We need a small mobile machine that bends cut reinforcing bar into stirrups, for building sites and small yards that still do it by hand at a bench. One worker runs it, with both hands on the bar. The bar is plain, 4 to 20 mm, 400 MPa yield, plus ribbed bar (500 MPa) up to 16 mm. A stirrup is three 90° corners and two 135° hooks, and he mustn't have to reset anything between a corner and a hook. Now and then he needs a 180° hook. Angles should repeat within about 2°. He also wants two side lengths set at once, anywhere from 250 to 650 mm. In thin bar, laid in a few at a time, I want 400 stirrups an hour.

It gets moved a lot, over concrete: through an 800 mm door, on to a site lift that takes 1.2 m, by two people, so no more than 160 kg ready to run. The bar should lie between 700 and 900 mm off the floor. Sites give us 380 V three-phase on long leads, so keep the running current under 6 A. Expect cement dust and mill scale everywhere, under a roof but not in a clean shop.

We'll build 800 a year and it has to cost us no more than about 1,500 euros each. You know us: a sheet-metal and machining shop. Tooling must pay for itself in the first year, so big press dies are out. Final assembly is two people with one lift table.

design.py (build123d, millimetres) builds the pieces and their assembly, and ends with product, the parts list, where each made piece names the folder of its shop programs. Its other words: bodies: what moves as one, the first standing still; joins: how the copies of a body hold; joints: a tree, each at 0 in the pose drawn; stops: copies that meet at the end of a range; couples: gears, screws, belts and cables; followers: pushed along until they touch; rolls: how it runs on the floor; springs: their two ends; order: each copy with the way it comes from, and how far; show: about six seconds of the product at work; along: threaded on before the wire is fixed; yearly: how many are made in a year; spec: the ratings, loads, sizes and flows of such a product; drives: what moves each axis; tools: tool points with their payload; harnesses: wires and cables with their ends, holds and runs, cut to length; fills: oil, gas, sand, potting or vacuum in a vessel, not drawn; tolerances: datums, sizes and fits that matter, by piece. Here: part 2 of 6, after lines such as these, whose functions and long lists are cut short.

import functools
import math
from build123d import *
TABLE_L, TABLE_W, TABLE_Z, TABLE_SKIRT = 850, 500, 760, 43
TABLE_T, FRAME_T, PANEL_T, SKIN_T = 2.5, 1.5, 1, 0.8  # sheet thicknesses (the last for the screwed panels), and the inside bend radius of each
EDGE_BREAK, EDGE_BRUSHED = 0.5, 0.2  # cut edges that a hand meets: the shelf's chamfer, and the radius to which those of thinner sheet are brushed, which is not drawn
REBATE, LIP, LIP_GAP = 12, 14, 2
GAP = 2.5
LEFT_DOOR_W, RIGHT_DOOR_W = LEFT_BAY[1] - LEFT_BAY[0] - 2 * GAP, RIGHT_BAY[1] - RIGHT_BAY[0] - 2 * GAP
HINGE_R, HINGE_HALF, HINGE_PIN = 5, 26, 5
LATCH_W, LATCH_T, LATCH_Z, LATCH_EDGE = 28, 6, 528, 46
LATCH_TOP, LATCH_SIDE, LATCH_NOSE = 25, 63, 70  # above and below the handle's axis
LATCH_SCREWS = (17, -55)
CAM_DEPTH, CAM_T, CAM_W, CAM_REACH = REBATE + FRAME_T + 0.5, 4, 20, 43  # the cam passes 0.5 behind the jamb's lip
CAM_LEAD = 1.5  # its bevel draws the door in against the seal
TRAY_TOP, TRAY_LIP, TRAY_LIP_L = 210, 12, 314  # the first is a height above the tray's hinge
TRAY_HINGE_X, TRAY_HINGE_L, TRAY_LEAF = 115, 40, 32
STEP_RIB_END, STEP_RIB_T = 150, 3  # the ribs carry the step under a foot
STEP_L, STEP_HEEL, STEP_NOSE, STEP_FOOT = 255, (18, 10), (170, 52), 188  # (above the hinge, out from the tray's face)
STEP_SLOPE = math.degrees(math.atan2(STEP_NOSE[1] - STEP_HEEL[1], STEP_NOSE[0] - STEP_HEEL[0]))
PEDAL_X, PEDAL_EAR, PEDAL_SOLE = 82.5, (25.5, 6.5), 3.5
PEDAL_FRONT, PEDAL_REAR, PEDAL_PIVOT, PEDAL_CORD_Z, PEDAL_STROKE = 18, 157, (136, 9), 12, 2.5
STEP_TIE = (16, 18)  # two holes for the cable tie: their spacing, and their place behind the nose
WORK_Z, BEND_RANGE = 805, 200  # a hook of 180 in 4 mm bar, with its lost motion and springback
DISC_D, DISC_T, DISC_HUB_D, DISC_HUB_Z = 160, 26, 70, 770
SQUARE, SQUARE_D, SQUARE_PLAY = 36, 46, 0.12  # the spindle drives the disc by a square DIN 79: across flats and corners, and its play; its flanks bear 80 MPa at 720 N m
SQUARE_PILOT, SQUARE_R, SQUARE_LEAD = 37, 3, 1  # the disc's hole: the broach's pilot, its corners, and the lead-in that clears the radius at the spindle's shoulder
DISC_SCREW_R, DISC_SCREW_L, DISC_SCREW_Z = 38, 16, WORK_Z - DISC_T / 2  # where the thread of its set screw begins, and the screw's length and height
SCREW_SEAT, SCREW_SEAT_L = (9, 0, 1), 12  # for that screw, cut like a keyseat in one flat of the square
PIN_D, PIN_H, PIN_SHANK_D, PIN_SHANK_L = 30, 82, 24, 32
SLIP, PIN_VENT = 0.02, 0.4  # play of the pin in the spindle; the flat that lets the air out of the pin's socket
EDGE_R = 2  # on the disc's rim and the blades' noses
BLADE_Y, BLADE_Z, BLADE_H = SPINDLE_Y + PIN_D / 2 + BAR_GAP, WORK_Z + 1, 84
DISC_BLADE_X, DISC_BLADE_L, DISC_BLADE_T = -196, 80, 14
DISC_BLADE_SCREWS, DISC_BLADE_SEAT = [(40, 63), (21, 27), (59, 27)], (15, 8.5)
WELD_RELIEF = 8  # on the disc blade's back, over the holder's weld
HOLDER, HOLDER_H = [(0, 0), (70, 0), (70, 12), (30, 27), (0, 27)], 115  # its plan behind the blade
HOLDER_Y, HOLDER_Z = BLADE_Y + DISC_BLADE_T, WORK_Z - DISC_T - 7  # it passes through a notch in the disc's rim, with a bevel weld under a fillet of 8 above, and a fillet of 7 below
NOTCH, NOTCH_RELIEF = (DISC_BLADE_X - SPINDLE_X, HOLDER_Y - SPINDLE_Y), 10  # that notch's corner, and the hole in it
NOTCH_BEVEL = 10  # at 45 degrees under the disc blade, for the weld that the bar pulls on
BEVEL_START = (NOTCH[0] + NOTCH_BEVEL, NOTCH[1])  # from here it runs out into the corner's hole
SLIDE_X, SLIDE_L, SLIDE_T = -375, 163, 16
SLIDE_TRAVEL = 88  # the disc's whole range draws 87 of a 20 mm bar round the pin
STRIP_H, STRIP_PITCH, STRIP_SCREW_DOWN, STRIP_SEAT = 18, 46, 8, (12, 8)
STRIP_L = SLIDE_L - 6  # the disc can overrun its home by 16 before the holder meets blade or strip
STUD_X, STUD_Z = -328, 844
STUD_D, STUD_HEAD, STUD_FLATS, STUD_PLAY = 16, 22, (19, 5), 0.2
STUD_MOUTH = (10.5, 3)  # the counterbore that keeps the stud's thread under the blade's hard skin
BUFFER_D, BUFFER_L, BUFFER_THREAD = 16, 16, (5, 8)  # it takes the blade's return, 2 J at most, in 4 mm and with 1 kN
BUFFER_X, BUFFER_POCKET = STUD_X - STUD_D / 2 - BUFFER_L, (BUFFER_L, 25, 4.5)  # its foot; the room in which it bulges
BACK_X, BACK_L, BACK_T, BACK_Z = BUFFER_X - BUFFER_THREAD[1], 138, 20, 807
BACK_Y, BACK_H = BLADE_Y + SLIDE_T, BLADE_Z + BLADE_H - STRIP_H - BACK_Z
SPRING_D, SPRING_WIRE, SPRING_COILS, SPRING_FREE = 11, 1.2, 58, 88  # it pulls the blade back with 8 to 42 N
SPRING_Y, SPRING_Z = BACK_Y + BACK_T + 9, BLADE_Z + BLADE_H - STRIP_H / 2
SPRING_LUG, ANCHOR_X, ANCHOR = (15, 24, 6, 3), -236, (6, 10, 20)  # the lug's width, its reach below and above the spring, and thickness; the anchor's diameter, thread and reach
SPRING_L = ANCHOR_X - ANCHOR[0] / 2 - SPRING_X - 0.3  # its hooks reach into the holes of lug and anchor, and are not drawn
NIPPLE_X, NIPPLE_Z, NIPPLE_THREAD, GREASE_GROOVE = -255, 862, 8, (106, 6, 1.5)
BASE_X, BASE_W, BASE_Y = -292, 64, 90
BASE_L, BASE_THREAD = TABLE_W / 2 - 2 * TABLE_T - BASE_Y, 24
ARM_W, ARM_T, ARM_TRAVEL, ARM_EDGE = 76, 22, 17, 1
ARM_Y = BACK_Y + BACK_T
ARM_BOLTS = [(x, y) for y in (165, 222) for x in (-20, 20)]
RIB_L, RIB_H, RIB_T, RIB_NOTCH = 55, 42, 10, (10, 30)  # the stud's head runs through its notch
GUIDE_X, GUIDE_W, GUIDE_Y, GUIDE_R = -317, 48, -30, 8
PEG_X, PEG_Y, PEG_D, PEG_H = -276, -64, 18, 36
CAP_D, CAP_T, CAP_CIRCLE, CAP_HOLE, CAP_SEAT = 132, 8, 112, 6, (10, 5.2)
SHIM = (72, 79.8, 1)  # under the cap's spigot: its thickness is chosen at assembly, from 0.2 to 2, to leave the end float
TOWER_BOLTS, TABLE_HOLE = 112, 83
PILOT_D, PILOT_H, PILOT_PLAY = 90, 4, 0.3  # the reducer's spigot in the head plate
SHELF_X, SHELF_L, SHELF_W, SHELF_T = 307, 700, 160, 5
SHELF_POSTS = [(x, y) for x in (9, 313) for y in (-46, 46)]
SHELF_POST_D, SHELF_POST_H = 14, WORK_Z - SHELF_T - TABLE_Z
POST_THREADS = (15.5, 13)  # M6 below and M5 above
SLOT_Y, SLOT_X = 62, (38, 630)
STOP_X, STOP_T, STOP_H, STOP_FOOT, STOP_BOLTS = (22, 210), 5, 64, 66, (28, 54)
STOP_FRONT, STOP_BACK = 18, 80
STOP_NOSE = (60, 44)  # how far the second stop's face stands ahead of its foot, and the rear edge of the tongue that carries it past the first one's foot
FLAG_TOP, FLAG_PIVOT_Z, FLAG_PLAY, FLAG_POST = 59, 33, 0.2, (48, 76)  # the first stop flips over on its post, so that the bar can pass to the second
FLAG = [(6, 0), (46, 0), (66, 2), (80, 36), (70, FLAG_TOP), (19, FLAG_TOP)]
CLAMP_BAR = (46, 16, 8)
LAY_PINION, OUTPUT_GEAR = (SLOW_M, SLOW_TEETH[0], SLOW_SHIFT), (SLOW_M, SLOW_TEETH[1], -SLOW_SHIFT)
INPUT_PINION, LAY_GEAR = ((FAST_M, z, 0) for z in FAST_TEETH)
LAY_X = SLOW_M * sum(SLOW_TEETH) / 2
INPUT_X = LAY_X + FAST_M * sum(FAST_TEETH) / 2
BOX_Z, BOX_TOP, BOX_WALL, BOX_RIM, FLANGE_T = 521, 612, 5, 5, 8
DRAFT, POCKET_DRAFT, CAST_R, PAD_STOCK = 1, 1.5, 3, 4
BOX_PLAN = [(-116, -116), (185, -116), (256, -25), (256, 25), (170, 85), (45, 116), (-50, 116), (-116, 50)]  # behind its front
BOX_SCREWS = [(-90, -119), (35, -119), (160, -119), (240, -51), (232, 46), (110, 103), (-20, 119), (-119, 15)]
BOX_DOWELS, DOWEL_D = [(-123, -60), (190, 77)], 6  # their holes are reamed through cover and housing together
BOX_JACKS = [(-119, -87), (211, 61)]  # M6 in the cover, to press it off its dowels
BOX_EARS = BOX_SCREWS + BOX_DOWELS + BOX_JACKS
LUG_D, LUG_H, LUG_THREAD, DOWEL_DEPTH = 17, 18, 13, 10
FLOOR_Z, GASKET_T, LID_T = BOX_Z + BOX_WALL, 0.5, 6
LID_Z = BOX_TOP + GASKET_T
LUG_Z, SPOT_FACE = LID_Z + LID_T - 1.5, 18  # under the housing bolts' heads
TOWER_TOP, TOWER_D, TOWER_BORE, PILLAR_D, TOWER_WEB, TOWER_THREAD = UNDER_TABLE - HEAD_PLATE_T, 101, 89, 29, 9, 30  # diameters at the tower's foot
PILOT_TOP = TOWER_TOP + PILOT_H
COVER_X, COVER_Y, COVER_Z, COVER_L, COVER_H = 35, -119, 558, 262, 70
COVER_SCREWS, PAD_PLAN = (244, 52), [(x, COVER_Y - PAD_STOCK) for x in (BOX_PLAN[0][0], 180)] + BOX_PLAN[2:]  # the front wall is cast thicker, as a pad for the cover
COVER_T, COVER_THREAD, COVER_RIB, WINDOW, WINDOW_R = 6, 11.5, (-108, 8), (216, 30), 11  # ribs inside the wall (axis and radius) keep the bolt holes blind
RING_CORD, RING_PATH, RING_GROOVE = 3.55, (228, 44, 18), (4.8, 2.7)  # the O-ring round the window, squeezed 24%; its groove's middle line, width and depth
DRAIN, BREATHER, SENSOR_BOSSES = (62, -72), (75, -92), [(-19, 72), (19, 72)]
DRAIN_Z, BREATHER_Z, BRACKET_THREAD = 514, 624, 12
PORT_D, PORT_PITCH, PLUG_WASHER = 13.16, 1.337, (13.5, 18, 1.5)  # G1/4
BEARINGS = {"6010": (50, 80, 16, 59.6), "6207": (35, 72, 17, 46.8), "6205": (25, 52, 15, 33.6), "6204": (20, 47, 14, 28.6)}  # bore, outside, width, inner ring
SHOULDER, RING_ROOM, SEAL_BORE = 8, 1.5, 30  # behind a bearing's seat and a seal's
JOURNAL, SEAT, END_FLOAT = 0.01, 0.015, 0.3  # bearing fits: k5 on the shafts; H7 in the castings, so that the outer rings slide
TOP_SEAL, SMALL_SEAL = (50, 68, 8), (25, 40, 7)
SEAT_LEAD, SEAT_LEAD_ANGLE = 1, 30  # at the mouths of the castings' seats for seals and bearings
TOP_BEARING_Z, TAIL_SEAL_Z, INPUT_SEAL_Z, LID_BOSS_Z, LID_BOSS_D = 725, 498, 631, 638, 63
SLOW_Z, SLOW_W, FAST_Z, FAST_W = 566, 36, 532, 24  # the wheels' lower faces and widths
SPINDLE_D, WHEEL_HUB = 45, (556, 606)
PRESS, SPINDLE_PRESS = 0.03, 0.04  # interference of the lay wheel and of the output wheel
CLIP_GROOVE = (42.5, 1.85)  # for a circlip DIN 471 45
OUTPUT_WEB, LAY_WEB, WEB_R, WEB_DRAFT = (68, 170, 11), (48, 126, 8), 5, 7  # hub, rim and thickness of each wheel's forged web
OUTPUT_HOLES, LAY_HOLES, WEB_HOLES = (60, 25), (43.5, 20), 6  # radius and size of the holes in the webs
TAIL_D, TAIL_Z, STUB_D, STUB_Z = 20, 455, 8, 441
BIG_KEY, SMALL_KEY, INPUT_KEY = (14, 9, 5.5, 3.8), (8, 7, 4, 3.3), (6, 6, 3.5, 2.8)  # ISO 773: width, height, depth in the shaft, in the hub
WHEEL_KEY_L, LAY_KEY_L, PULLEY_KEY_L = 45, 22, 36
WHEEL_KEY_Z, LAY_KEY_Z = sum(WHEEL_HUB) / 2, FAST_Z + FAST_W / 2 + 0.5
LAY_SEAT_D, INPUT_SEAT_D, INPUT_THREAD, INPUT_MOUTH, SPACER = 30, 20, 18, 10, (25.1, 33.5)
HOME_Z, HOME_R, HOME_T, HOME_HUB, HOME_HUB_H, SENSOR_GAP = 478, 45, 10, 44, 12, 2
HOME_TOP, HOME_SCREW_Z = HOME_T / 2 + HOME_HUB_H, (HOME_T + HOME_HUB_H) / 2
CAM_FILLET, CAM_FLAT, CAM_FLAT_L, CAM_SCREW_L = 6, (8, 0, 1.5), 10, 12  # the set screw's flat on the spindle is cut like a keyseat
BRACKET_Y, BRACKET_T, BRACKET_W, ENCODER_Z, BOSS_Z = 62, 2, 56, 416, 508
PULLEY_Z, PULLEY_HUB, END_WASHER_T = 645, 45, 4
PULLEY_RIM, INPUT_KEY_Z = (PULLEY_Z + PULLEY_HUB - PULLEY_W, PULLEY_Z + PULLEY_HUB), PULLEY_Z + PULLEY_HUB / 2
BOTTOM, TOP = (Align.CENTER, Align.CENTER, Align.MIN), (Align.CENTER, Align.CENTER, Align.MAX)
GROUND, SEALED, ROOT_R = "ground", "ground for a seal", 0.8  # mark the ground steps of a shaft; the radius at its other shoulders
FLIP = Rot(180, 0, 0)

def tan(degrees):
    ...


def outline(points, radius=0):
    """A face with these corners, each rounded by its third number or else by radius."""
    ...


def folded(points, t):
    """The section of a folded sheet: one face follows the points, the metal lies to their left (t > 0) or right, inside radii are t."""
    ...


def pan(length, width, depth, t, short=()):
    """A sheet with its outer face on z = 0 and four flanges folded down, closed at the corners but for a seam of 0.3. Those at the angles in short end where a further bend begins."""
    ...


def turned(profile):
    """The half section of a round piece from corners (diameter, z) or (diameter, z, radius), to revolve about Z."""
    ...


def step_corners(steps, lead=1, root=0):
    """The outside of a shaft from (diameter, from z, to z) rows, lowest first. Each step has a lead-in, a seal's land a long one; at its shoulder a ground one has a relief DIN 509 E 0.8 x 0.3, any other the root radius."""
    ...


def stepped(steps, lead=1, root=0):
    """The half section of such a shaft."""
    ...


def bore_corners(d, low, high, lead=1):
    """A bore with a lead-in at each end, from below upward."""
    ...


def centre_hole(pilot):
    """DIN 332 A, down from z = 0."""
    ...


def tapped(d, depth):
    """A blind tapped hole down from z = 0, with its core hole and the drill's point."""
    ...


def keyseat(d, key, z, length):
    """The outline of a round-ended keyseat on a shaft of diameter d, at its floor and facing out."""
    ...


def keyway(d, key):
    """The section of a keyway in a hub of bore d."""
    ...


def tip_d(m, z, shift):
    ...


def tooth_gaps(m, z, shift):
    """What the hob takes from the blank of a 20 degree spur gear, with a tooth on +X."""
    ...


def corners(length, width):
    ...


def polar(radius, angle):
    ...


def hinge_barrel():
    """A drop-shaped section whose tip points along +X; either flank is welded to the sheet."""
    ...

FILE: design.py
def make_hinge_socket():
    with BuildPart() as part:
        extrude(hinge_barrel(), HINGE_HALF, dir=(0, 0, 1))
        Cylinder(HINGE_PIN / 2, 17, align=BOTTOM, mode=Mode.SUBTRACT)
    return part.part


def make_latch_case():
    w = LATCH_W / 2
    with BuildPart() as part:
        with BuildSketch():
            with Locations((0, (LATCH_TOP - LATCH_SIDE) / 2)):
                RectangleRounded(LATCH_W, LATCH_TOP + LATCH_SIDE, 2)
            with Locations((0, w - 2 - LATCH_NOSE)):
                Circle(w - 2)
        extrude(amount=LATCH_T)
        chamfer(part.edges().group_by(Axis.Z)[-1], 1)
        with Locations((0, w - 2 - LATCH_NOSE, LATCH_T)):
            Cylinder(6.5, 1.5, align=BOTTOM)  # push button
        Cylinder(7, CAM_DEPTH - 0.2, align=TOP)
        Hole(5)
        with Locations(*[(0, y) for y in LATCH_SCREWS]):
            Cylinder(4 / 2, LATCH_T - 0.6, align=BOTTOM, mode=Mode.SUBTRACT)  # M4
    return part.part


def make_latch_handle():
    with BuildPart() as part:
        with BuildSketch(Plane.XY.offset(LATCH_T)):
            with Locations((0, -21)):
                SlotCenterToCenter(42, 18, rotation=90)
        extrude(amount=3)
        with Locations((0, 0, LATCH_T)):
            Cylinder(4.95, LATCH_T + CAM_DEPTH, align=TOP)
        with Locations((0, 0, -CAM_DEPTH)):
            Box(7, 7, CAM_T - 0.2, align=TOP)
        with Locations((0, 0, -CAM_DEPTH - CAM_T)):
            Cylinder(4 / 2, 10, align=BOTTOM, mode=Mode.SUBTRACT)  # M4
    return part.part


def latch_cam_plan():
    with BuildSketch() as sketch:
        with Locations((CAM_REACH / 2 - CAM_W / 4, 0)):
            RectangleRounded(CAM_REACH + CAM_W / 2, CAM_W, 5)
        Rectangle(7.1, 7.1, mode=Mode.SUBTRACT)
    return sketch.sketch


def make_latch_cam():
    with BuildPart() as part:
        extrude(latch_cam_plan(), -CAM_T)
        chamfer(part.faces().sort_by(Axis.Z)[-1].outer_wire().edges(), CAM_LEAD)
    return part.part


def make_pedal_tray():
    """The hinge lies along X; the lip at the far edge goes behind the left door."""
    fold = REBATE - FRAME_T
    with BuildPart() as part:
        with Locations((0, (GAP + TRAY_TOP) / 2)):
            add(pan(LEFT_DOOR_W, TRAY_TOP - GAP, REBATE, FRAME_T, short=(0,)))
        lip = folded([(TRAY_TOP, 2 - fold), (TRAY_TOP, -REBATE), (TRAY_TOP + TRAY_LIP, -REBATE)], -FRAME_T)
        extrude(Plane.YZ * lip, TRAY_LIP_L / 2, both=True)
    return part.part


def step_top():
    """On the step's top, in the tray's frame: y runs from the nose toward the hinge."""
    return Pos(0, STEP_NOSE[0], -STEP_NOSE[1]) * Rot(180 - STEP_SLOPE, 0, 0)


def step_holes():
    """For the pedals' ears and, the last two, for the cable tie."""
    return [(i * PEDAL_X + k * PEDAL_EAR[0], PEDAL_EAR[1]) for i in (-1, 1) for k in (-1, 1)] + [(i * STEP_TIE[0] / 2, STEP_TIE[1]) for i in (-1, 1)]


def make_pedal_step():
    lean = math.atan2(STEP_FOOT - STEP_NOSE[0], STEP_NOSE[1] - FRAME_T)
    section = [(STEP_HEEL[0], -FRAME_T), (STEP_HEEL[0], -STEP_HEEL[1]), (STEP_NOSE[0], -STEP_NOSE[1]), (STEP_FOOT, -FRAME_T * (1 + math.sin(lean)))]
    with BuildPart() as part:
        extrude(Plane.YZ * folded(section, FRAME_T), STEP_L / 2, both=True)
        with Locations(step_top()), Locations(*step_holes()):
            Hole(4.5 / 2, 2)
    return part.part


def make_step_rib():
    """It stands between tray and step, under a pedal."""
    start, slope = STEP_HEEL[0] + 2 * FRAME_T + 1, math.radians(STEP_SLOPE)
    under = lambda y: FRAME_T / math.cos(slope) - STEP_HEEL[1] - (y - STEP_HEEL[0]) * math.tan(slope)
    with BuildPart() as part:
        extrude(Plane.YZ * outline([(start, -FRAME_T), (STEP_RIB_END, -FRAME_T), (STEP_RIB_END, under(STEP_RIB_END)), (start, under(start))], 1), STEP_RIB_T / 2, both=True)
    return part.part


def make_flap_hinge_base():
    with BuildPart() as part:
        Box(TRAY_HINGE_L, 20, HINGE_R, align=(Align.CENTER, Align.MAX, Align.MAX))
        with Locations(Rot(0, 90, 0)):
            Cylinder(HINGE_R - 0.1, TRAY_HINGE_L)
            Cylinder(HINGE_R + 0.2, 16.2, mode=Mode.SUBTRACT)
            Cylinder(HINGE_PIN / 2 - 0.05, TRAY_HINGE_L)
    return part.part


def make_flap_hinge_leaf():
    with BuildPart() as part:
        with Locations((0, HINGE_R + 0.3, 0)):
            Box(TRAY_HINGE_L, TRAY_LEAF, HINGE_R, align=(Align.CENTER, Align.MIN, Align.MAX))
        Box(16, 6, HINGE_R - 1, align=(Align.CENTER, Align.MIN, Align.MAX))
        with Locations(Rot(0, 90, 0)):
            Cylinder(HINGE_R - 0.1, 16)
            Hole(HINGE_PIN / 2)
    return part.part


def pedal_plan(inset):
    front, rear = PEDAL_FRONT + inset, PEDAL_REAR - inset
    with BuildSketch() as sketch:
        with BuildLine():
            Line((inset - 37, front), (37 - inset, front))
            for i in (-1, 1):
                ThreePointArc((i * (37 - inset), front), (i * (38.5 - inset), 70), (i * (25 - inset), rear))
            Line((inset - 25, rear), (25 - inset, rear))
        make_face()
        fillet(sketch.vertices().group_by(Axis.Y)[0], 14 - inset)
        fillet(sketch.vertices().group_by(Axis.Y)[-1], 9 - inset)
    return sketch.sketch


def pedal_side(drop, floor):
    """The side view under the treadle's arched top, lowered by drop, down to a floor at (front, rear)."""
    with BuildSketch(Plane.YZ) as sketch:
        with BuildLine():
            ThreePointArc((10, 40 - drop), (80, 37.5 - drop), (165, 15 - drop))
            Polyline((165, 15 - drop), (165, floor[1]), (100, floor[1] + 2), (40, floor[1] + 5), (34, floor[0]), (10, floor[0]), (10, 40 - drop))
        make_face()
    return sketch.sketch


def make_pedal_base():
    with BuildPart() as part:
        extrude(pedal_plan(3.5), 22)
        extrude(pedal_side(9, (-9, -9)), 50, both=True, mode=Mode.INTERSECT)
        with BuildSketch():
            add(pedal_plan(-3).face() & outline([(-50, 0), (50, 0), (50, PEDAL_REAR - 2), (-50, PEDAL_REAR - 2)]))
            with Locations(*[(i * (PEDAL_EAR[0] + 2), PEDAL_EAR[1] + 14) for i in (-1, 1)]):
                SlotCenterToCenter(26, 25, rotation=90)
        extrude(amount=PEDAL_SOLE)
        with Locations(Pos(0, PEDAL_FRONT - 5, PEDAL_CORD_Z) * Rot(-90, 0, 0)):
            Cylinder(9, 12, align=BOTTOM)
            Cylinder(3, 8, align=BOTTOM, mode=Mode.SUBTRACT)
        with Locations(Pos(0, *PEDAL_PIVOT) * Rot(0, 90, 0)):
            Cylinder(2, 72)  # the hinge pin's ends stand out at both sides
        with Locations(*[(i * PEDAL_EAR[0], PEDAL_EAR[1]) for i in (-1, 1)]):
            Hole(4.5 / 2)
    return part.part


def make_pedal_treadle():
    with BuildPart() as inside:
        extrude(pedal_plan(2.5), 50)
        extrude(pedal_side(2.5, (0, 0)), 50, both=True, mode=Mode.INTERSECT)
    with BuildPart() as tread:
        with BuildSketch():
            with Locations(*[(0, 20 + 11 * k) for k in range(14)]):
                Rectangle(130, 2, rotation=-40)
            add(pedal_plan(6), mode=Mode.INTERSECT)
            with Locations((0, PEDAL_FRONT + 20)):
                RectangleRounded(24, 16, 2, mode=Mode.SUBTRACT)  # the tread leaves a pad for the label
        extrude(amount=50)
        extrude(pedal_side(0.4, (0, -6)), 50, both=True, mode=Mode.SUBTRACT)
    with BuildPart() as part:
        extrude(pedal_plan(0), 50)
        extrude(pedal_side(0, (22, 5)), 50, both=True, mode=Mode.INTERSECT)
        fillet(part.faces().filter_by(GeomType.CYLINDER).sort_by(SortBy.AREA)[-1].edges(), 2.4)
        add(inside.part, mode=Mode.SUBTRACT)
        add(tread.part, mode=Mode.SUBTRACT)
        with Locations(Pos(0, PEDAL_FRONT, PEDAL_CORD_Z + 6) * Rot(90, 0, 0)):
            Cylinder(9.5, 12, mode=Mode.SUBTRACT)
        with Locations(Pos(0, *PEDAL_PIVOT) * Rot(0, 90, 0)):
            Hole(2.05)
    return part.part


# ================================================================ Bending head
def make_guide_bar():
    with BuildPart() as part:
        Box(GUIDE_W, BASE_Y - GUIDE_Y, WORK_Z - TABLE_Z, align=(Align.CENTER, Align.MIN, Align.MIN))
        fillet(part.edges().filter_by(Axis.Y).group_by(Axis.Z)[-1], GUIDE_R)
    return part.part


def make_backstop_base():
    with BuildPart() as part:
        Box(BASE_W, BASE_L, WORK_Z - TABLE_Z, align=(Align.CENTER, Align.MIN, Align.MIN))
        with Locations(*[(x, y - BASE_Y, WORK_Z - TABLE_Z) for x, y in ARM_BOLTS]):
            add(tapped(12, BASE_THREAD), mode=Mode.SUBTRACT)
    return part.part


def make_rest_peg():
    with BuildPart() as part:
        revolve(stepped([(PEG_D, 0, PEG_H)]), Axis.Z)
    return part.part


def arm_slots():
    with BuildSketch() as sketch:
        with Locations(*[(x, y - ARM_Y + ARM_TRAVEL / 2) for x, y in ARM_BOLTS]):
            SlotOverall(ARM_TRAVEL + 12, 13, rotation=90)
    return sketch.sketch


def make_backstop_arm():
    with BuildPart() as part:
        Box(ARM_W, TABLE_W / 2 - ARM_Y, ARM_T, align=(Align.CENTER, Align.MIN, Align.MIN))
        chamfer(part.edges().filter_by(Axis.Y).group_by(Axis.Z)[-1], ARM_EDGE)
        extrude(arm_slots(), ARM_T, mode=Mode.SUBTRACT)
    return part.part


def make_backstop_rib():
    """A strut from the arm to the plate's upper band."""
    deep, high = RIB_NOTCH
    with BuildPart() as part:
        extrude(outline([(deep, 0), (RIB_L, 0), (RIB_L, 8), (14, RIB_H), (0, RIB_H), (0, high), (deep, high, 2)]), RIB_T / 2, both=True)
    return part.part


def make_spring_lug():
    """The spring hooks into its hole; its edge x = 0 is welded to the backstop plate."""
    width, below, above, t = SPRING_LUG
    with BuildPart() as part:
        extrude(outline([(0, -below), (width, -below, 3), (width, above, 3), (0, above, 3)], 1), t)
        with Locations((SPRING_Y - BACK_Y - BACK_T, 0)):
            Hole(4 / 2)
    return part.part


def make_spring_anchor():
    d, thread_l, reach = ANCHOR
    with BuildPart() as part:
        revolve(shank(d, thread_l), Axis.Z)
        add(hexagon(8, 4))
        Cylinder(d / 2, reach, align=BOTTOM)
        with Locations(Pos(0, 0, SPRING_Y - BACK_Y - SLIDE_T) * Rot(90, 0, 0)):
            Hole(2.5 / 2)
    return part.part


def stud_slot():
    """It runs on into the buffer's pocket, so that the stud meets no steel on its return."""
    with BuildSketch() as sketch:
        with Locations((STUD_X - BACK_X + (SLIDE_TRAVEL - BUFFER_L / 2) / 2, STUD_Z - BACK_Z)):
            SlotOverall(SLIDE_TRAVEL + STUD_D + BUFFER_L / 2, STUD_D + STUD_PLAY)
    return sketch.sketch


def buffer_pocket():
    with BuildSketch() as sketch:
        with Locations((BUFFER_X - BACK_X, STUD_Z - BACK_Z)):
            RectangleRounded(*BUFFER_POCKET, align=(Align.MIN, Align.CENTER))
    return sketch.sketch


def grease_groove():
    with BuildSketch() as sketch:
        with Locations((BACK_L / 2, NIPPLE_Z - BACK_Z)):
            SlotOverall(*GREASE_GROOVE[:2])
    return sketch.sketch


def make_backstop_plate():
    """The sliding blade runs on its face z = 0, greased through the groove, and hangs on its upper edge."""
    with BuildPart() as part:
        Box(BACK_L, BACK_H, BACK_T, align=(Align.MIN, Align.MIN, Align.MAX))
        extrude(stud_slot(), -BACK_T, mode=Mode.SUBTRACT)
        extrude(buffer_pocket(), -BACK_T, mode=Mode.SUBTRACT)
        with Locations(Pos(0, STUD_Z - BACK_Z, -BACK_T / 2) * Rot(0, -90, 0)):
            Hole(BUFFER_THREAD[0] / 2, BUFFER_THREAD[1])  # M5
        extrude(grease_groove(), -GREASE_GROOVE[2], mode=Mode.SUBTRACT)
        with Locations(Pos(NIPPLE_X - BACK_X, NIPPLE_Z - BACK_Z, -BACK_T) * FLIP):
            Hole(5 / 2)
            Hole(6 / 2, NIPPLE_THREAD)  # M6
    return part.part


def make_blade_buffer():
    """The spring holds the blade's stud against it."""
    with BuildPart() as part:
        Cylinder(BUFFER_D / 2, BUFFER_L, align=BOTTOM)
        fillet(part.edges().sort_by(Axis.Z)[-1], 1)
        revolve(shank(*BUFFER_THREAD), Axis.Z)
    return part.part


def make_grease_nipple():
    with BuildPart() as part:  # DIN 71412 A M6
        add(hexagon(7, 3))
        revolve(shank(6, 5.5), Axis.Z)
        revolve(turned([(0, 3), (6, 3), (4.8, 5.5), (6.5, 7.3, 1), (4.4, 9.5), (0, 9.5)]), Axis.Z)
        Hole(2 / 2)
    return part.part


def strip_screws():
    return [SLIDE_L / 2 + STRIP_PITCH * (k - 1.5) for k in range(4)]


def counterbore(d, seat, t):
    """Through a hardened plate from z = 0, with a radius under the screw's head."""
    return revolve(turned([(0, 0), (seat[0], 0), (seat[0], -seat[1], 0.5), (d, -seat[1]), (d, -t), (0, -t)]), Axis.Z, mode=Mode.PRIVATE)


def make_sliding_blade():
    screw_hole = counterbore(6.6, STRIP_SEAT, SLIDE_T)
    with BuildPart() as part:
        Box(SLIDE_L, BLADE_H, SLIDE_T, align=(Align.MIN, Align.MIN, Align.MAX))
        fillet(part.edges().filter_by(Axis.Y).group_by(Axis.Z)[-1], EDGE_R)
        with Locations(*[(x, BLADE_H - STRIP_SCREW_DOWN) for x in strip_screws()]):
            add(screw_hole, mode=Mode.SUBTRACT)
        with Locations((STUD_X - SLIDE_X, STUD_Z - BLADE_Z)):
            CounterBoreHole(10 / 2, STUD_MOUTH[0] / 2, STUD_MOUTH[1])  # M10
    return part.part


def strip_holes():
    """For its four screws and the spring's anchor."""
    return [(x, -STRIP_SCREW_DOWN) for x in strip_screws()] + [(ANCHOR_X - SLIDE_X, -STRIP_H / 2)]


def make_blade_strip():
    with BuildPart() as part:
        Box(STRIP_L, STRIP_H, SLIDE_T, align=(Align.MIN, Align.MAX, Align.MAX))
        with Locations(*strip_holes()):
            Hole(6 / 2)  # M6
    return part.part


STUD_STEPS = [(10, STUD_MOUTH[1] - SLIDE_T, 0), (STUD_D, 0, BACK_T + STUD_PLAY), (STUD_HEAD, BACK_T + STUD_PLAY, BACK_T + STUD_PLAY + 7)]
STUD_RELIEF, STUD_EDGE = (7.8, 3, 1), 0.5  # the thread's relief: diameter, width and corner radius


def make_blade_stud():
    """Its shoulder is drawn down on the blade at z = 0 with 40 N m, so that the neck isn't bent; the head runs clear of the backstop plate."""
    neck, width, radius = STUD_RELIEF
    with BuildPart() as part:
        revolve(stepped(STUD_STEPS, STUD_EDGE), Axis.Z)
        revolve(turned([(neck, 0, radius), (STUD_D, 0), (STUD_D, -width), (neck, -width, radius)]), Axis.Z, mode=Mode.SUBTRACT)
        with Locations(*[(i * (STUD_FLATS[0] / 2 + 3), 0, STUD_STEPS[-1][2]) for i in (-1, 1)]):
            Box(6, STUD_HEAD, STUD_FLATS[1], align=TOP, mode=Mode.SUBTRACT)
    return part.part


def make_blade_spring():
    with BuildPart() as part:
        Cylinder(SPRING_D / 2, SPRING_L, align=BOTTOM)
        Hole(SPRING_D / 2 - SPRING_WIRE)
    return part.part


DISC_OUTSIDE = [(DISC_HUB_D - 2, DISC_HUB_Z - WORK_Z), (DISC_HUB_D, DISC_HUB_Z - WORK_Z + 1), (DISC_HUB_D, -DISC_T, 2), (DISC_D, -DISC_T, EDGE_R), (DISC_D, 0, EDGE_R), (DISC_D - 10, 0)]
DISC_BORE = bore_corners(SQUARE_PILOT, DISC_HUB_Z - WORK_Z, 0, 0.3)


def disc_notch(radius=0):
    (x, y), past = NOTCH, DISC_D / 2 + 10
    return outline([(x, y), (past, y), (past, past), (x, past)], radius)


def disc_square(grow=0):
    with BuildSketch(Plane.XY.offset(DISC_HUB_Z - WORK_Z)) as sketch:
        RectangleRounded(SQUARE + 2 * grow, SQUARE + 2 * grow, SQUARE_R + grow)
    return sketch.sketch


def make_disc():
    """Its working face is z = 0. It slides on to the spindle's square; a set screw in a seat of one flat keeps it there."""
    with BuildPart() as part:
        revolve(turned(DISC_OUTSIDE + DISC_BORE[::-1]), Axis.Z)
        extrude(disc_square(), WORK_Z - DISC_HUB_Z, mode=Mode.SUBTRACT)
        extrude(disc_square(SQUARE_LEAD), SQUARE_LEAD, taper=45, mode=Mode.SUBTRACT)
        extrude(disc_notch(), -DISC_T, mode=Mode.SUBTRACT)
        with Locations(NOTCH):
            Hole(NOTCH_RELIEF / 2)
        with BuildSketch(Plane.YZ.offset(BEVEL_START[0])):  # weld bevel
            with Locations((BEVEL_START[1], 0)):
                Polygon((-NOTCH_BEVEL, 0), (0, -NOTCH_BEVEL), (0, 0), align=None)
        extrude(amount=DISC_D / 2, mode=Mode.SUBTRACT)
        with Locations(BEVEL_START):
            Cone(0, NOTCH_BEVEL, NOTCH_BEVEL, align=TOP, mode=Mode.SUBTRACT)
        with Locations(Pos(DISC_D / 2, 0, DISC_SCREW_Z - WORK_Z) * Rot(0, 90, 0)):  # M8
            Hole(8 / 2, DISC_D / 2)
            Hole(9 / 2, DISC_D / 2 - DISC_SCREW_R)
    return part.part


PIN_STEPS = [(PIN_SHANK_D - SLIP, -PIN_SHANK_L, 0, GROUND), (PIN_D, 0, PIN_H)]


def make_centre_pin():
    """It stands in the spindle by its weight and lifts out by hand, for a new one or one of another size."""
    with BuildPart() as part:
        revolve(stepped(PIN_STEPS, 1.5), Axis.Z)
        with Locations((PIN_SHANK_D / 2 - PIN_VENT, 0, -1.5)):
            Box(2, PIN_SHANK_D, PIN_SHANK_L, align=(Align.MIN, Align.CENTER, Align.MAX), mode=Mode.SUBTRACT)
    return part.part


def make_blade_holder():
    with BuildPart() as part:
        extrude(outline(HOLDER), HOLDER_H)
        with Locations(*[Pos(x, 0, BLADE_Z - HOLDER_Z + z) * Rot(90, 0, 0) for x, z in DISC_BLADE_SCREWS]):
            Hole(8 / 2)  # M8
    return part.part


def make_disc_blade():
    screw_hole = counterbore(9, DISC_BLADE_SEAT, DISC_BLADE_T)
    with BuildPart() as part:
        Box(DISC_BLADE_L, BLADE_H, DISC_BLADE_T, align=(Align.MIN, Align.MIN, Align.MAX))
        chamfer(part.edges().filter_by(Axis.X).group_by(Axis.Z)[0].sort_by(Axis.Y)[0], WELD_RELIEF)
        fillet(part.edges().filter_by(Axis.Y).group_by(Axis.Z)[-1], EDGE_R)
        with Locations(*DISC_BLADE_SCREWS):
            add(screw_hole, mode=Mode.SUBTRACT)
    return part.part


CAP_END = TOP_BEARING_Z + BEARINGS["6010"][2] + SHIM[2] + END_FLOAT - TABLE_Z
CAP_OUTSIDE = [(78.9, CAP_END), (79.9, CAP_END + 1), (79.9, 0), (CAP_D, 0), (CAP_D, CAP_T - 1), (CAP_D - 2, CAP_T)]
CAP_BORE = [(72, CAP_END), (72, CAP_END + 3), (54, CAP_END + 3), (54, CAP_T - TOP_SEAL[2]), (TOP_SEAL[1], CAP_T - TOP_SEAL[2]), (TOP_SEAL[1], CAP_T - 1), (TOP_SEAL[1] + 1, CAP_T)]


def make_seal_cap():
    """It lies on the table at z = 0; its spigot alone centres it, and limits the spindle's float over the shim."""
    with BuildPart() as part:
        revolve(turned(CAP_OUTSIDE + CAP_BORE[::-1]), Axis.Z)
        with Locations((0, 0, CAP_T)), PolarLocations(CAP_CIRCLE / 2, 4):
            CounterBoreHole(CAP_HOLE / 2, CAP_SEAT[0] / 2, CAP_SEAT[1])
    return part.part


# ================================================================ Length gauge
def shelf_plan():
    with BuildSketch() as sketch:
        RectangleRounded(SHELF_L, SHELF_W, 2)
        with Locations((sum(SLOT_X) / 2 - SHELF_X, SLOT_Y)):
            SlotOverall(SLOT_X[1] - SLOT_X[0] + 8, 8.4, mode=Mode.SUBTRACT)
    return sketch.sketch

def make_shelf():
    with BuildPart() as part:
        extrude(shelf_plan(), -SHELF_T)
        chamfer(part.faces().filter_by(Plane.XY).edges(), EDGE_BREAK)
        with Locations(*[(x - SHELF_X, y) for x, y in SHELF_POSTS]):
            CounterSinkHole(5.5 / 2, 11.2 / 2, counter_sink_angle=90)
    return part.part


def make_shelf_post():
    with BuildPart() as part:
        revolve(stepped([(SHELF_POST_D, 0, SHELF_POST_H)], 0.5), Axis.Z)
        Hole(4.2 / 2)
        with Locations((0, 0, SHELF_POST_H)):
            Hole(5 / 2, POST_THREADS[1])  # M5
        with Locations(FLIP):
            add(tapped(6, POST_THREADS[0]), mode=Mode.SUBTRACT)
    return part.part


def stop_bolts():
    return [(x, SLOT_Y) for x in STOP_BOLTS]


def stop_upright(front, back):
    with BuildPart() as part:
        extrude(Plane.YZ * outline([(front, 0), (back, 0), (back, STOP_H), (front, STOP_H)], 2), STOP_T, dir=(1, 0, 0))
    return part.part


def make_length_stop():
    """The bar butts against x = 0."""
    return stop_upright(STOP_FRONT, STOP_NOSE[1])


def make_flip_stop():
    """The bar butts against x = 0, and presses it on its post."""
    with BuildPart() as part:
        extrude(Plane.YZ * outline(FLAG, 2), STOP_T, dir=(1, 0, 0))
        with Locations(Pos(0, SLOT_Y, FLAG_PIVOT_Z) * Rot(0, 90, 0)):
            Hole(10.3 / 2)
    return part.part


def make_flip_stop_post():
    with BuildPart() as part:
        add(stop_upright(*FLAG_POST))
        with Locations(Pos(0, SLOT_Y, FLAG_PIVOT_Z) * Rot(0, 90, 0)):
            Hole(10.3 / 2)
    return part.part


def stop_foot(*plan):
    with BuildPart() as part:
        extrude(outline(plan, 1), STOP_T)
        with Locations(*stop_bolts()):
            Hole(9 / 2)
    return part.part


def make_length_stop_foot():
    """Its tongue carries the stop's face past the first stop's foot."""
    start, back = STOP_T - STOP_NOSE[0], STOP_NOSE[1]
    return stop_foot((start, STOP_FRONT), (STOP_FOOT, STOP_FRONT), (STOP_FOOT, STOP_BACK), (0, STOP_BACK), (0, back), (start, back))


def make_flip_stop_foot():
    start, (front, back) = 2 * STOP_T, FLAG_POST
    return stop_foot((start, front), (STOP_FOOT, front), (STOP_FOOT, back), (start, back))


def make_clamp_bar():
    with BuildPart() as part:
        Box(*CLAMP_BAR, align=TOP)
        with GridLocations(STOP_BOLTS[1] - STOP_BOLTS[0], 0, 2, 1):
            Hole(8 / 2)  # M8
    return part.part


# ================================================================ Reducer: all about the spindle's axis, with z as in the machine
def box_plan(plan, grow):
    return offset(outline(plan, 24), grow, mode=Mode.PRIVATE).face() if grow else outline(plan, 24)


def joint_face(grow=0):
    """The face on which housing and cover meet: the rim, with an ear at each bolt, dowel and jacking thread."""
    rim, ears = box_plan(PAD_PLAN, BOX_RIM + grow), BOX_EARS
    with BuildSketch() as sketch:
        add(rim)
        with Locations(*ears):
            Circle(LUG_D / 2 + grow)
        roots = [v for v in vertices() if any(abs(math.dist((v.X, v.Y), p) - LUG_D / 2 - grow) < 0.01 for p in ears) and rim.distance_to(v) < 0.01]
        fillet(roots, CAST_R)
    return sketch.sketch.face()


def boss(d, root, tip, stock=0, edge=0):
    """A drafted boss about Z that is d across at its finished tip."""
    end = tip + math.copysign(stock, tip - root)
    return revolve(turned([(0, root), (d + 2 * abs(tip - root) * tan(2), root), (d - 2 * stock * tan(2), end, edge), (0, end)]), Axis.Z, mode=Mode.PRIVATE)


def inner_edges(part, z):
    """The edges where something stands on the largest flat face at this height."""
    face = part.faces().filter_by(Plane.XY).filter_by_position(Axis.Z, z - 0.01, z + 0.01).sort_by(SortBy.AREA)[-1]
    return [edge for wire in face.inner_wires() for edge in wire.edges()]


def window_plane():
    return Plane((COVER_X, COVER_Y, COVER_Z), (1, 0, 0), (0, -1, 0))


def window():
    with BuildSketch(window_plane()) as sketch:
        RectangleRounded(*WINDOW, WINDOW_R)
    return sketch.sketch


def ring_path(grow=0):
    """The middle line of the O-ring's groove, or a line this much further out."""
    length, width, radius = RING_PATH
    with BuildSketch() as sketch:
        RectangleRounded(length + 2 * grow, width + 2 * grow, radius + grow)
    return sketch.sketch.face()


def bored_seat(d, deep, small_d, beyond):
    """A seat down from z = 0, with its lead-in, and a smaller bore that goes on beyond its shoulder."""
    mouth = [(0, 0), (d + 2 * SEAT_LEAD * tan(SEAT_LEAD_ANGLE), 0), (d, -SEAT_LEAD)]
    return revolve(turned([*mouth, (d, -deep), (small_d, -deep), (small_d, -deep - beyond), (0, -deep - beyond)]), Axis.Z, mode=Mode.PRIVATE)


def bearing_pocket(name, deep):
    """A blind seat; under its shoulder the inner ring runs free."""
    d = BEARINGS[name][1]
    return bored_seat(d + SEAT, deep, d - SHOULDER, RING_ROOM)


def seal_seat():
    return bored_seat(*SMALL_SEAL[1:], SEAL_BORE, BOX_WALL)


FOOT_SEATS = [(0, "6207"), (LAY_X, "6205"), (INPUT_X, "6204")]
LID_SEAT = BEARINGS["6205"][2] + END_FLOAT


def gear_room(stock=0):
    """The hollow of the housing."""
    grow, ribs = stock * tan(POCKET_DRAFT), [(COVER_X + i * COVER_SCREWS[0] / 2, COVER_RIB[0]) for i in (-1, 1)]
    walls = box_plan(BOX_PLAN, grow - BOX_WALL)
    with BuildSketch() as plan:
        add(walls)
        with Locations(*ribs):
            Circle(COVER_RIB[1] - grow, mode=Mode.SUBTRACT)
        fillet([v for v in plan.vertices() if any(abs(math.dist((v.X, v.Y), p) - COVER_RIB[1] + grow) < 0.01 for p in ribs) and v.Y < COVER_RIB[0] - 1], 2 * CAST_R + grow)
    with BuildPart() as room:
        extrude(Pos(0, 0, BOX_TOP + stock) * plan.sketch, BOX_TOP + stock - FLOOR_Z, dir=(0, 0, -1), taper=POCKET_DRAFT)
        fillet(room.edges().group_by(Axis.Z)[0], CAST_R)
    return room.part


def housing_casting(stock=0):
    """The housing without its holes, with stock on the joint face, the front pad and the bosses' faces."""
    top, high, room = BOX_TOP + stock, BOX_TOP + stock - BOX_Z, gear_room(stock)
    plan = lambda grow: Pos(0, 0, top) * box_plan(PAD_PLAN, grow + stock * tan(DRAFT))
    bosses = [Pos(*p) * boss(d, FLOOR_Z - 1, tip, stock) for p, d, tip in [((0, 0), 84, TAIL_SEAL_Z), (DRAIN, 24, DRAIN_Z), *[(p, 16, BOSS_Z) for p in SENSOR_BOSSES]]]
    bosses += [Pos(x, 0) * boss(BEARINGS[name][1] + 2 * BOX_WALL, FLOOR_Z - 1, BOX_Z - BEARINGS[name][2] - 2, edge=CAST_R) for x, name in FOOT_SEATS[1:]]
    lug = boss(LUG_D - 2 * LUG_H * tan(2), top, BOX_TOP - LUG_H, edge=2)
    with BuildPart() as part:
        extrude(plan(0), high, dir=(0, 0, -1), taper=DRAFT)
        fillet(part.edges().group_by(Axis.Z)[0], BOX_WALL)
        add(bosses)
        fillet(inner_edges(part, BOX_Z), CAST_R)
        extrude(plan(BOX_RIM), FLANGE_T + stock, dir=(0, 0, -1), taper=DRAFT)
        fillet(inner_edges(part, BOX_TOP - FLANGE_T), CAST_R)
        with Locations(*BOX_EARS):
            add(lug)
        add(room, mode=Mode.SUBTRACT)
    return part.part


def make_gear_housing():
    casting, pockets = housing_casting(), [Pos(x, 0, FLOOR_Z) * bearing_pocket(name, BEARINGS[name][2]) for x, name in FOOT_SEATS]
    groove = ring_path(RING_GROOVE[0] / 2) - ring_path(-RING_GROOVE[0] / 2)
    with BuildPart() as part:
        add(casting)
        with Locations((COVER_X, COVER_Y, BOX_TOP - LUG_H - 0.5)):
            Box(2 * COVER_L, 20, BOX_TOP - BOX_Z, align=(Align.CENTER, Align.MAX, Align.MAX), mode=Mode.SUBTRACT)
        add(pockets, mode=Mode.SUBTRACT)
        with Locations(Pos(0, 0, TAIL_SEAL_Z) * FLIP):
            add(seal_seat(), mode=Mode.SUBTRACT)
        with Locations((*DRAIN, FLOOR_Z)):
            Hole(PORT_D / 2, FLOOR_Z - DRAIN_Z)
        with Locations(*[Pos(x, y, BOSS_Z) * FLIP for x, y in SENSOR_BOSSES]):
            add(tapped(6, BRACKET_THREAD), mode=Mode.SUBTRACT)
        with Locations(*[(x, y, BOX_TOP) for x, y in BOX_SCREWS]):
            add(tapped(6, LUG_THREAD), mode=Mode.SUBTRACT)
        with Locations(*[(x, y, BOX_TOP) for x, y in BOX_DOWELS]):
            Hole(DOWEL_D / 2, LUG_H)
        extrude(window(), -16, mode=Mode.SUBTRACT)
        extrude(window_plane() * groove, -RING_GROOVE[1], mode=Mode.SUBTRACT)
        with Locations(window_plane()), GridLocations(*COVER_SCREWS, 2, 2):
            add(tapped(6, COVER_THREAD), mode=Mode.SUBTRACT)
    return part.part


def tower_bore(stock=0):
    """The corners of the tower's cored bore, from the joint face to the top."""
    top, seat, lean, neck = PILOT_TOP + stock, TOP_BEARING_Z - 6, 2 * tan(POCKET_DRAFT), BEARINGS["6010"][1] - 2 * stock - 1
    bore = TOWER_BORE - (seat - LID_Z) * lean
    return [(TOWER_BORE + stock * lean, LID_Z - stock), (bore, seat), (neck, seat + (bore - neck) / 2), (neck - (top - seat) * lean, top)]


def cover_casting(stock=0):
    """The cover without its holes, with stock on the joint face, the tower's top and seat, and the bosses' faces."""
    foot, top = LID_Z + LID_T, PILOT_TOP + stock
    bosses = [Pos(INPUT_X, 0) * boss(LID_BOSS_D, LID_Z, LID_BOSS_Z, stock), Pos(LAY_X, 0) * boss(LID_BOSS_D, LID_Z, LID_BOSS_Z - 2, edge=CAST_R), Pos(*BREATHER) * boss(24, LID_Z, BREATHER_Z, stock)]
    rib = [(8, foot - 1), (8, foot - 0.2), (3.5, foot + 0.3, CAST_R), (2.8, LID_BOSS_Z - 6, 2)]
    with BuildPart() as part:
        extrude(Pos(0, 0, LID_Z - stock) * joint_face(stock * tan(DRAFT)), LID_T + stock, taper=DRAFT)
        fillet(part.edges().group_by(Axis.Z)[-1], 2)
        with BuildSketch(Plane.XY.offset(foot)) as tower:  # four pillars for the bolts, on webs
            Circle(TOWER_D / 2)
            with GridLocations(TOWER_BOLTS, TOWER_BOLTS, 2, 2):
                Circle(PILLAR_D / 2)
            for turn in (45, 135):
                Rectangle(TOWER_BOLTS * math.sqrt(2), TOWER_WEB, rotation=turn)
            fillet([v for v in tower.vertices() if abs(abs(v.X) - abs(v.Y)) < TOWER_WEB], CAST_R + 1)
        extrude(amount=top - foot, taper=DRAFT)
        add(bosses)
        fillet(inner_edges(part, foot), CAST_R)
        extrude(Plane.YZ.offset(TOWER_BORE / 2) * outline(rib + [(-y, *rest) for y, *rest in rib[::-1]]), INPUT_X - TOWER_BORE / 2, dir=(1, 0, 0))
        revolve(turned([(0, LID_Z - stock), *tower_bore(stock), (0, top)]), Axis.Z, mode=Mode.SUBTRACT)
    return part.part


def make_gear_cover():
    casting, pocket, bore = cover_casting(), bearing_pocket("6205", LID_SEAT), BEARINGS["6010"][1] + SEAT
    with BuildPart() as part:
        add(casting)
        revolve(turned([(0, TOP_BEARING_Z - 6), (bore, TOP_BEARING_Z - 6), (bore, PILOT_TOP - 1), (bore + 2, PILOT_TOP), (0, PILOT_TOP)]), Axis.Z, mode=Mode.SUBTRACT)
        revolve(turned([(PILOT_D, TOWER_TOP), (2 * TOWER_BOLTS, TOWER_TOP), (2 * TOWER_BOLTS, PILOT_TOP), (PILOT_D - 2, PILOT_TOP), (PILOT_D, PILOT_TOP - 1)]), Axis.Z, mode=Mode.SUBTRACT)
        with Locations(*[Pos(x, 0, LID_Z) * FLIP for x in (LAY_X, INPUT_X)]):
            add(pocket, mode=Mode.SUBTRACT)
        with Locations((INPUT_X, 0, LID_BOSS_Z)):
            add(seal_seat(), mode=Mode.SUBTRACT)
        with Locations(*[(x, y, TOWER_TOP) for x, y in corners(TOWER_BOLTS, TOWER_BOLTS)]):
            add(tapped(14, TOWER_THREAD), mode=Mode.SUBTRACT)
        with Locations((0, 0, LID_Z + LID_T)):
            with Locations(*BOX_SCREWS):
                CounterBoreHole(6.6 / 2, SPOT_FACE / 2, LID_Z + LID_T - LUG_Z, LID_T)
            with Locations(*BOX_DOWELS):
                Hole(DOWEL_D / 2, LID_T)
            with Locations(*BOX_JACKS):
                Hole(6 / 2, LID_T)  # M6
        with Locations((*BREATHER, BREATHER_Z)):
            Hole(PORT_D / 2, BREATHER_Z - LID_Z)
    return part.part


def make_housing_gasket():
    with BuildPart() as part:
        with BuildSketch():
            add(joint_face())
            add(box_plan(BOX_PLAN, -BOX_WALL), mode=Mode.SUBTRACT)
            with Locations(*BOX_EARS):
                Circle(6.6 / 2, mode=Mode.SUBTRACT)
        extrude(amount=GASKET_T)
    return part.part


def make_inspection_cover():
    with BuildPart() as part:
        with BuildSketch():
            RectangleRounded(COVER_L, COVER_H, 4)
            with GridLocations(*COVER_SCREWS, 2, 2):
                Circle(6.6 / 2, mode=Mode.SUBTRACT)
        extrude(amount=COVER_T)
    return part.part


def make_cover_ring():
    """An O-ring as it lies in its groove."""
    path = ring_path().outer_wire()
    with BuildPart() as part:
        with BuildSketch(Plane(path @ 0, z_dir=path % 0)):
            Circle(RING_CORD / 2)
        sweep(path=path)
    return part.part


SPINDLE_STEPS = [(STUB_D, STUB_Z, TAIL_Z), (TAIL_D - 0.03, TAIL_Z, HOME_Z + HOME_TOP, GROUND), (SMALL_SEAL[0], HOME_Z + HOME_TOP, FLOOR_Z - BEARINGS["6207"][2], SEALED),
                 (BEARINGS["6207"][0] + JOURNAL, FLOOR_Z - BEARINGS["6207"][2], FLOOR_Z, GROUND), (SPINDLE_D - 0.1, FLOOR_Z, WHEEL_HUB[0] - 1), (SPINDLE_D + SPINDLE_PRESS, WHEEL_HUB[0] - 1, WHEEL_HUB[1], GROUND),
                 (55, WHEEL_HUB[1], TOP_BEARING_Z), (BEARINGS["6010"][0] + JOURNAL, TOP_BEARING_Z, DISC_HUB_Z, SEALED), (SQUARE_D, DISC_HUB_Z, WORK_Z)]
PIN_SOCKET = [(PIN_SHANK_D + grow, WORK_Z - deep) for grow, deep in ((0.2, PIN_SHANK_L + 3), (0.2, PIN_SHANK_L + 1.5), (0, PIN_SHANK_L - 1), (0, 0.6), (1.2, 0))]  # ground, with a relief at its floor


SQUARE_FLATS = SQUARE - SQUARE_PLAY


def make_spindle():
    clip = WHEEL_HUB[0] - CLIP_GROOVE[1]
    flat = outline([(SQUARE_FLATS / 2, DISC_HUB_Z, SQUARE_LEAD), (SQUARE_D, DISC_HUB_Z), (SQUARE_D, WORK_Z), (SQUARE_FLATS / 2, WORK_Z)])
    with BuildPart() as part:
        revolve(stepped(SPINDLE_STEPS, root=ROOT_R), Axis.Z)
        revolve(turned([(CLIP_GROOVE[0], clip), (SPINDLE_D + 1, clip), (SPINDLE_D + 1, WHEEL_HUB[0]), (CLIP_GROOVE[0], WHEEL_HUB[0])]), Axis.Z, mode=Mode.SUBTRACT)
        revolve(turned([(0, PIN_SOCKET[0][1]), *PIN_SOCKET, (0, WORK_Z)]), Axis.Z, mode=Mode.SUBTRACT)
        with Locations(Pos(0, 0, STUB_Z) * FLIP):
            add(centre_hole(1.6), mode=Mode.SUBTRACT)
        extrude(keyseat(SPINDLE_D, BIG_KEY, WHEEL_KEY_Z, WHEEL_KEY_L), 10, mode=Mode.SUBTRACT)
        extrude(keyseat(TAIL_D, CAM_FLAT, HOME_Z + HOME_SCREW_Z, CAM_FLAT_L), 10, mode=Mode.SUBTRACT)
        for turn in range(0, 360, 90):
            extrude(Rot(0, 0, turn) * (Plane.XZ * flat), SQUARE / 2, both=True, mode=Mode.SUBTRACT)
        extrude(keyseat(SQUARE_FLATS, SCREW_SEAT, DISC_SCREW_Z, SCREW_SEAT_L), 10, mode=Mode.SUBTRACT)
    return part.part


def web_holes(radius):
    return [polar(radius, 360 / WEB_HOLES * (k + 0.5)) for k in range(WEB_HOLES)]


def hollow(web, middle, hub_face, rim_face, draft=WEB_DRAFT, stock=0, edge=0):
    """The corners of the hollow on one side of a forged or cast wheel, from the hub's face to the rim's, with stock on both."""
    hub, rim, t = web
    out, lean = math.copysign(1, rim_face - middle), 2 * tan(draft)
    floor = middle + out * t / 2
    return [(hub - stock * lean, hub_face + out * stock, edge), (hub + abs(hub_face - floor) * lean, floor, WEB_R),
            (rim - abs(rim_face - floor) * lean, floor, WEB_R), (rim + stock * lean, rim_face + out * stock, edge)]


def wheel(bore, key_size, hub, teeth, rim, web, holes):
    """A spur wheel; hub and rim are the heights of their two faces."""
    lower, upper = (hollow(web, sum(rim) / 2, *faces) for faces in zip(hub, rim))
    with BuildPart() as part:
        revolve(turned(lower + step_corners([(tip_d(*teeth), *rim)]) + upper[::-1] + bore_corners(bore, *hub)[::-1]), Axis.Z)
        with BuildSketch(Plane.XY.offset(hub[0])):
            add(keyway(bore, key_size))
            with Locations(*web_holes(holes[0])):
                Circle(holes[1] / 2)
        extrude(amount=hub[1] - hub[0], mode=Mode.SUBTRACT)
        extrude(Pos(0, 0, rim[0]) * tooth_gaps(*teeth), rim[1] - rim[0], dir=(0, 0, 1), mode=Mode.SUBTRACT)
    return part.part


OUTPUT_WHEEL = (SPINDLE_D, BIG_KEY, WHEEL_HUB, OUTPUT_GEAR, (SLOW_Z, SLOW_Z + SLOW_W), OUTPUT_WEB, OUTPUT_HOLES)
LAY_WHEEL = (LAY_SEAT_D, SMALL_KEY, (FAST_Z, FAST_Z + FAST_W), LAY_GEAR, (FAST_Z, FAST_Z + FAST_W), LAY_WEB, LAY_HOLES)
LAY_PINION_Z, INPUT_PINION_Z = (SLOW_Z - 4, SLOW_Z + SLOW_W + 4), (FAST_Z - 2, FAST_Z + FAST_W + 2)
LAY_STEPS = [(BEARINGS["6205"][0] + JOURNAL, FLOOR_Z - BEARINGS["6205"][2], FAST_Z + 0.5, GROUND), (LAY_SEAT_D + PRESS, FAST_Z + 0.5, FAST_Z + FAST_W, GROUND),
             (38, FAST_Z + FAST_W, LAY_PINION_Z[0]), (tip_d(*LAY_PINION), *LAY_PINION_Z), (32, LAY_PINION_Z[1], LID_Z), (BEARINGS["6205"][0] + JOURNAL, LID_Z, LID_Z + BEARINGS["6205"][2], GROUND)]
INPUT_STEPS = [(BEARINGS["6204"][0] + JOURNAL, FLOOR_Z - BEARINGS["6204"][2], FLOOR_Z, GROUND), (27, FLOOR_Z, INPUT_PINION_Z[0]), (tip_d(*INPUT_PINION), *INPUT_PINION_Z), (29, INPUT_PINION_Z[1], LID_Z),
               (BEARINGS["6205"][0] + JOURNAL, LID_Z, PULLEY_Z - 2, SEALED), (INPUT_SEAT_D - 0.02, PULLEY_Z - 2, PULLEY_Z + PULLEY_HUB - 1, GROUND)]


def make_output_wheel():
    return wheel(*OUTPUT_WHEEL)


def make_layshaft():
    with BuildPart() as part:
        revolve(stepped(LAY_STEPS, root=ROOT_R), Axis.Z)
        extrude(Pos(0, 0, LAY_PINION_Z[0]) * tooth_gaps(*LAY_PINION), LAY_PINION_Z[1] - LAY_PINION_Z[0], dir=(0, 0, 1), mode=Mode.SUBTRACT)
        extrude(keyseat(LAY_SEAT_D, SMALL_KEY, LAY_KEY_Z, LAY_KEY_L), 10, mode=Mode.SUBTRACT)
        with Locations(Pos(0, 0, LAY_STEPS[0][1]) * FLIP, Pos(0, 0, LAY_STEPS[-1][2])):
            add(centre_hole(2.5), mode=Mode.SUBTRACT)
    return part.part


def make_lay_wheel():
    return wheel(*LAY_WHEEL)


def ring(bore, d, width):
    with BuildPart() as part:
        Cylinder(d / 2, width, align=BOTTOM)
        Hole(bore / 2)
    return part.part


SPACER_OUTSIDE, SPACER_BORE = step_corners([(SPACER[1], 0, FAST_Z - FLOOR_Z)], 0.3), bore_corners(SPACER[0], 0, FAST_Z - FLOOR_Z, 0.3)


def make_lay_spacer():
    with BuildPart() as part:
        revolve(turned(SPACER_OUTSIDE + SPACER_BORE[::-1]), Axis.Z)
    return part.part


def make_input_shaft():
    with BuildPart() as part:
        revolve(stepped(INPUT_STEPS, root=ROOT_R), Axis.Z)
        extrude(Pos(0, 0, INPUT_PINION_Z[0]) * tooth_gaps(*INPUT_PINION), INPUT_PINION_Z[1] - INPUT_PINION_Z[0], dir=(0, 0, 1), mode=Mode.SUBTRACT)
        extrude(keyseat(INPUT_SEAT_D, INPUT_KEY, INPUT_KEY_Z, PULLEY_KEY_L), 10, mode=Mode.SUBTRACT)
        with Locations(Pos(0, 0, INPUT_STEPS[0][1]) * FLIP):
            add(centre_hole(2.5), mode=Mode.SUBTRACT)
        with Locations((0, 0, INPUT_STEPS[-1][2])):
            add(tapped(8, INPUT_THREAD), mode=Mode.SUBTRACT)
            Cone(0, INPUT_MOUTH / 2, INPUT_MOUTH / 2 / tan(30), align=TOP, mode=Mode.SUBTRACT)  # for the centre
    return part.part


def key(size, length):
    """ISO 773 form A; it lies on its seat z = 0, along X."""
    with BuildPart() as part:
        with BuildSketch():
            SlotOverall(length, size[0])
        extrude(amount=size[1])
    return part.part


def make_circlip():
    with BuildPart() as part:  # DIN 471 45 x 1.75
        with BuildSketch():
            with Locations((0, -1)):
                Circle(25)
            with Locations((0, 24)):
                RectangleRounded(16, 8, 3)
            Circle(CLIP_GROOVE[0] / 2, mode=Mode.SUBTRACT)
            Rectangle(3, 30, align=(Align.CENTER, Align.MIN), mode=Mode.SUBTRACT)
            with Locations((-4.5, 24.5), (4.5, 24.5)):
                Circle(1.25, mode=Mode.SUBTRACT)
        extrude(amount=-1.75)
    return part.part
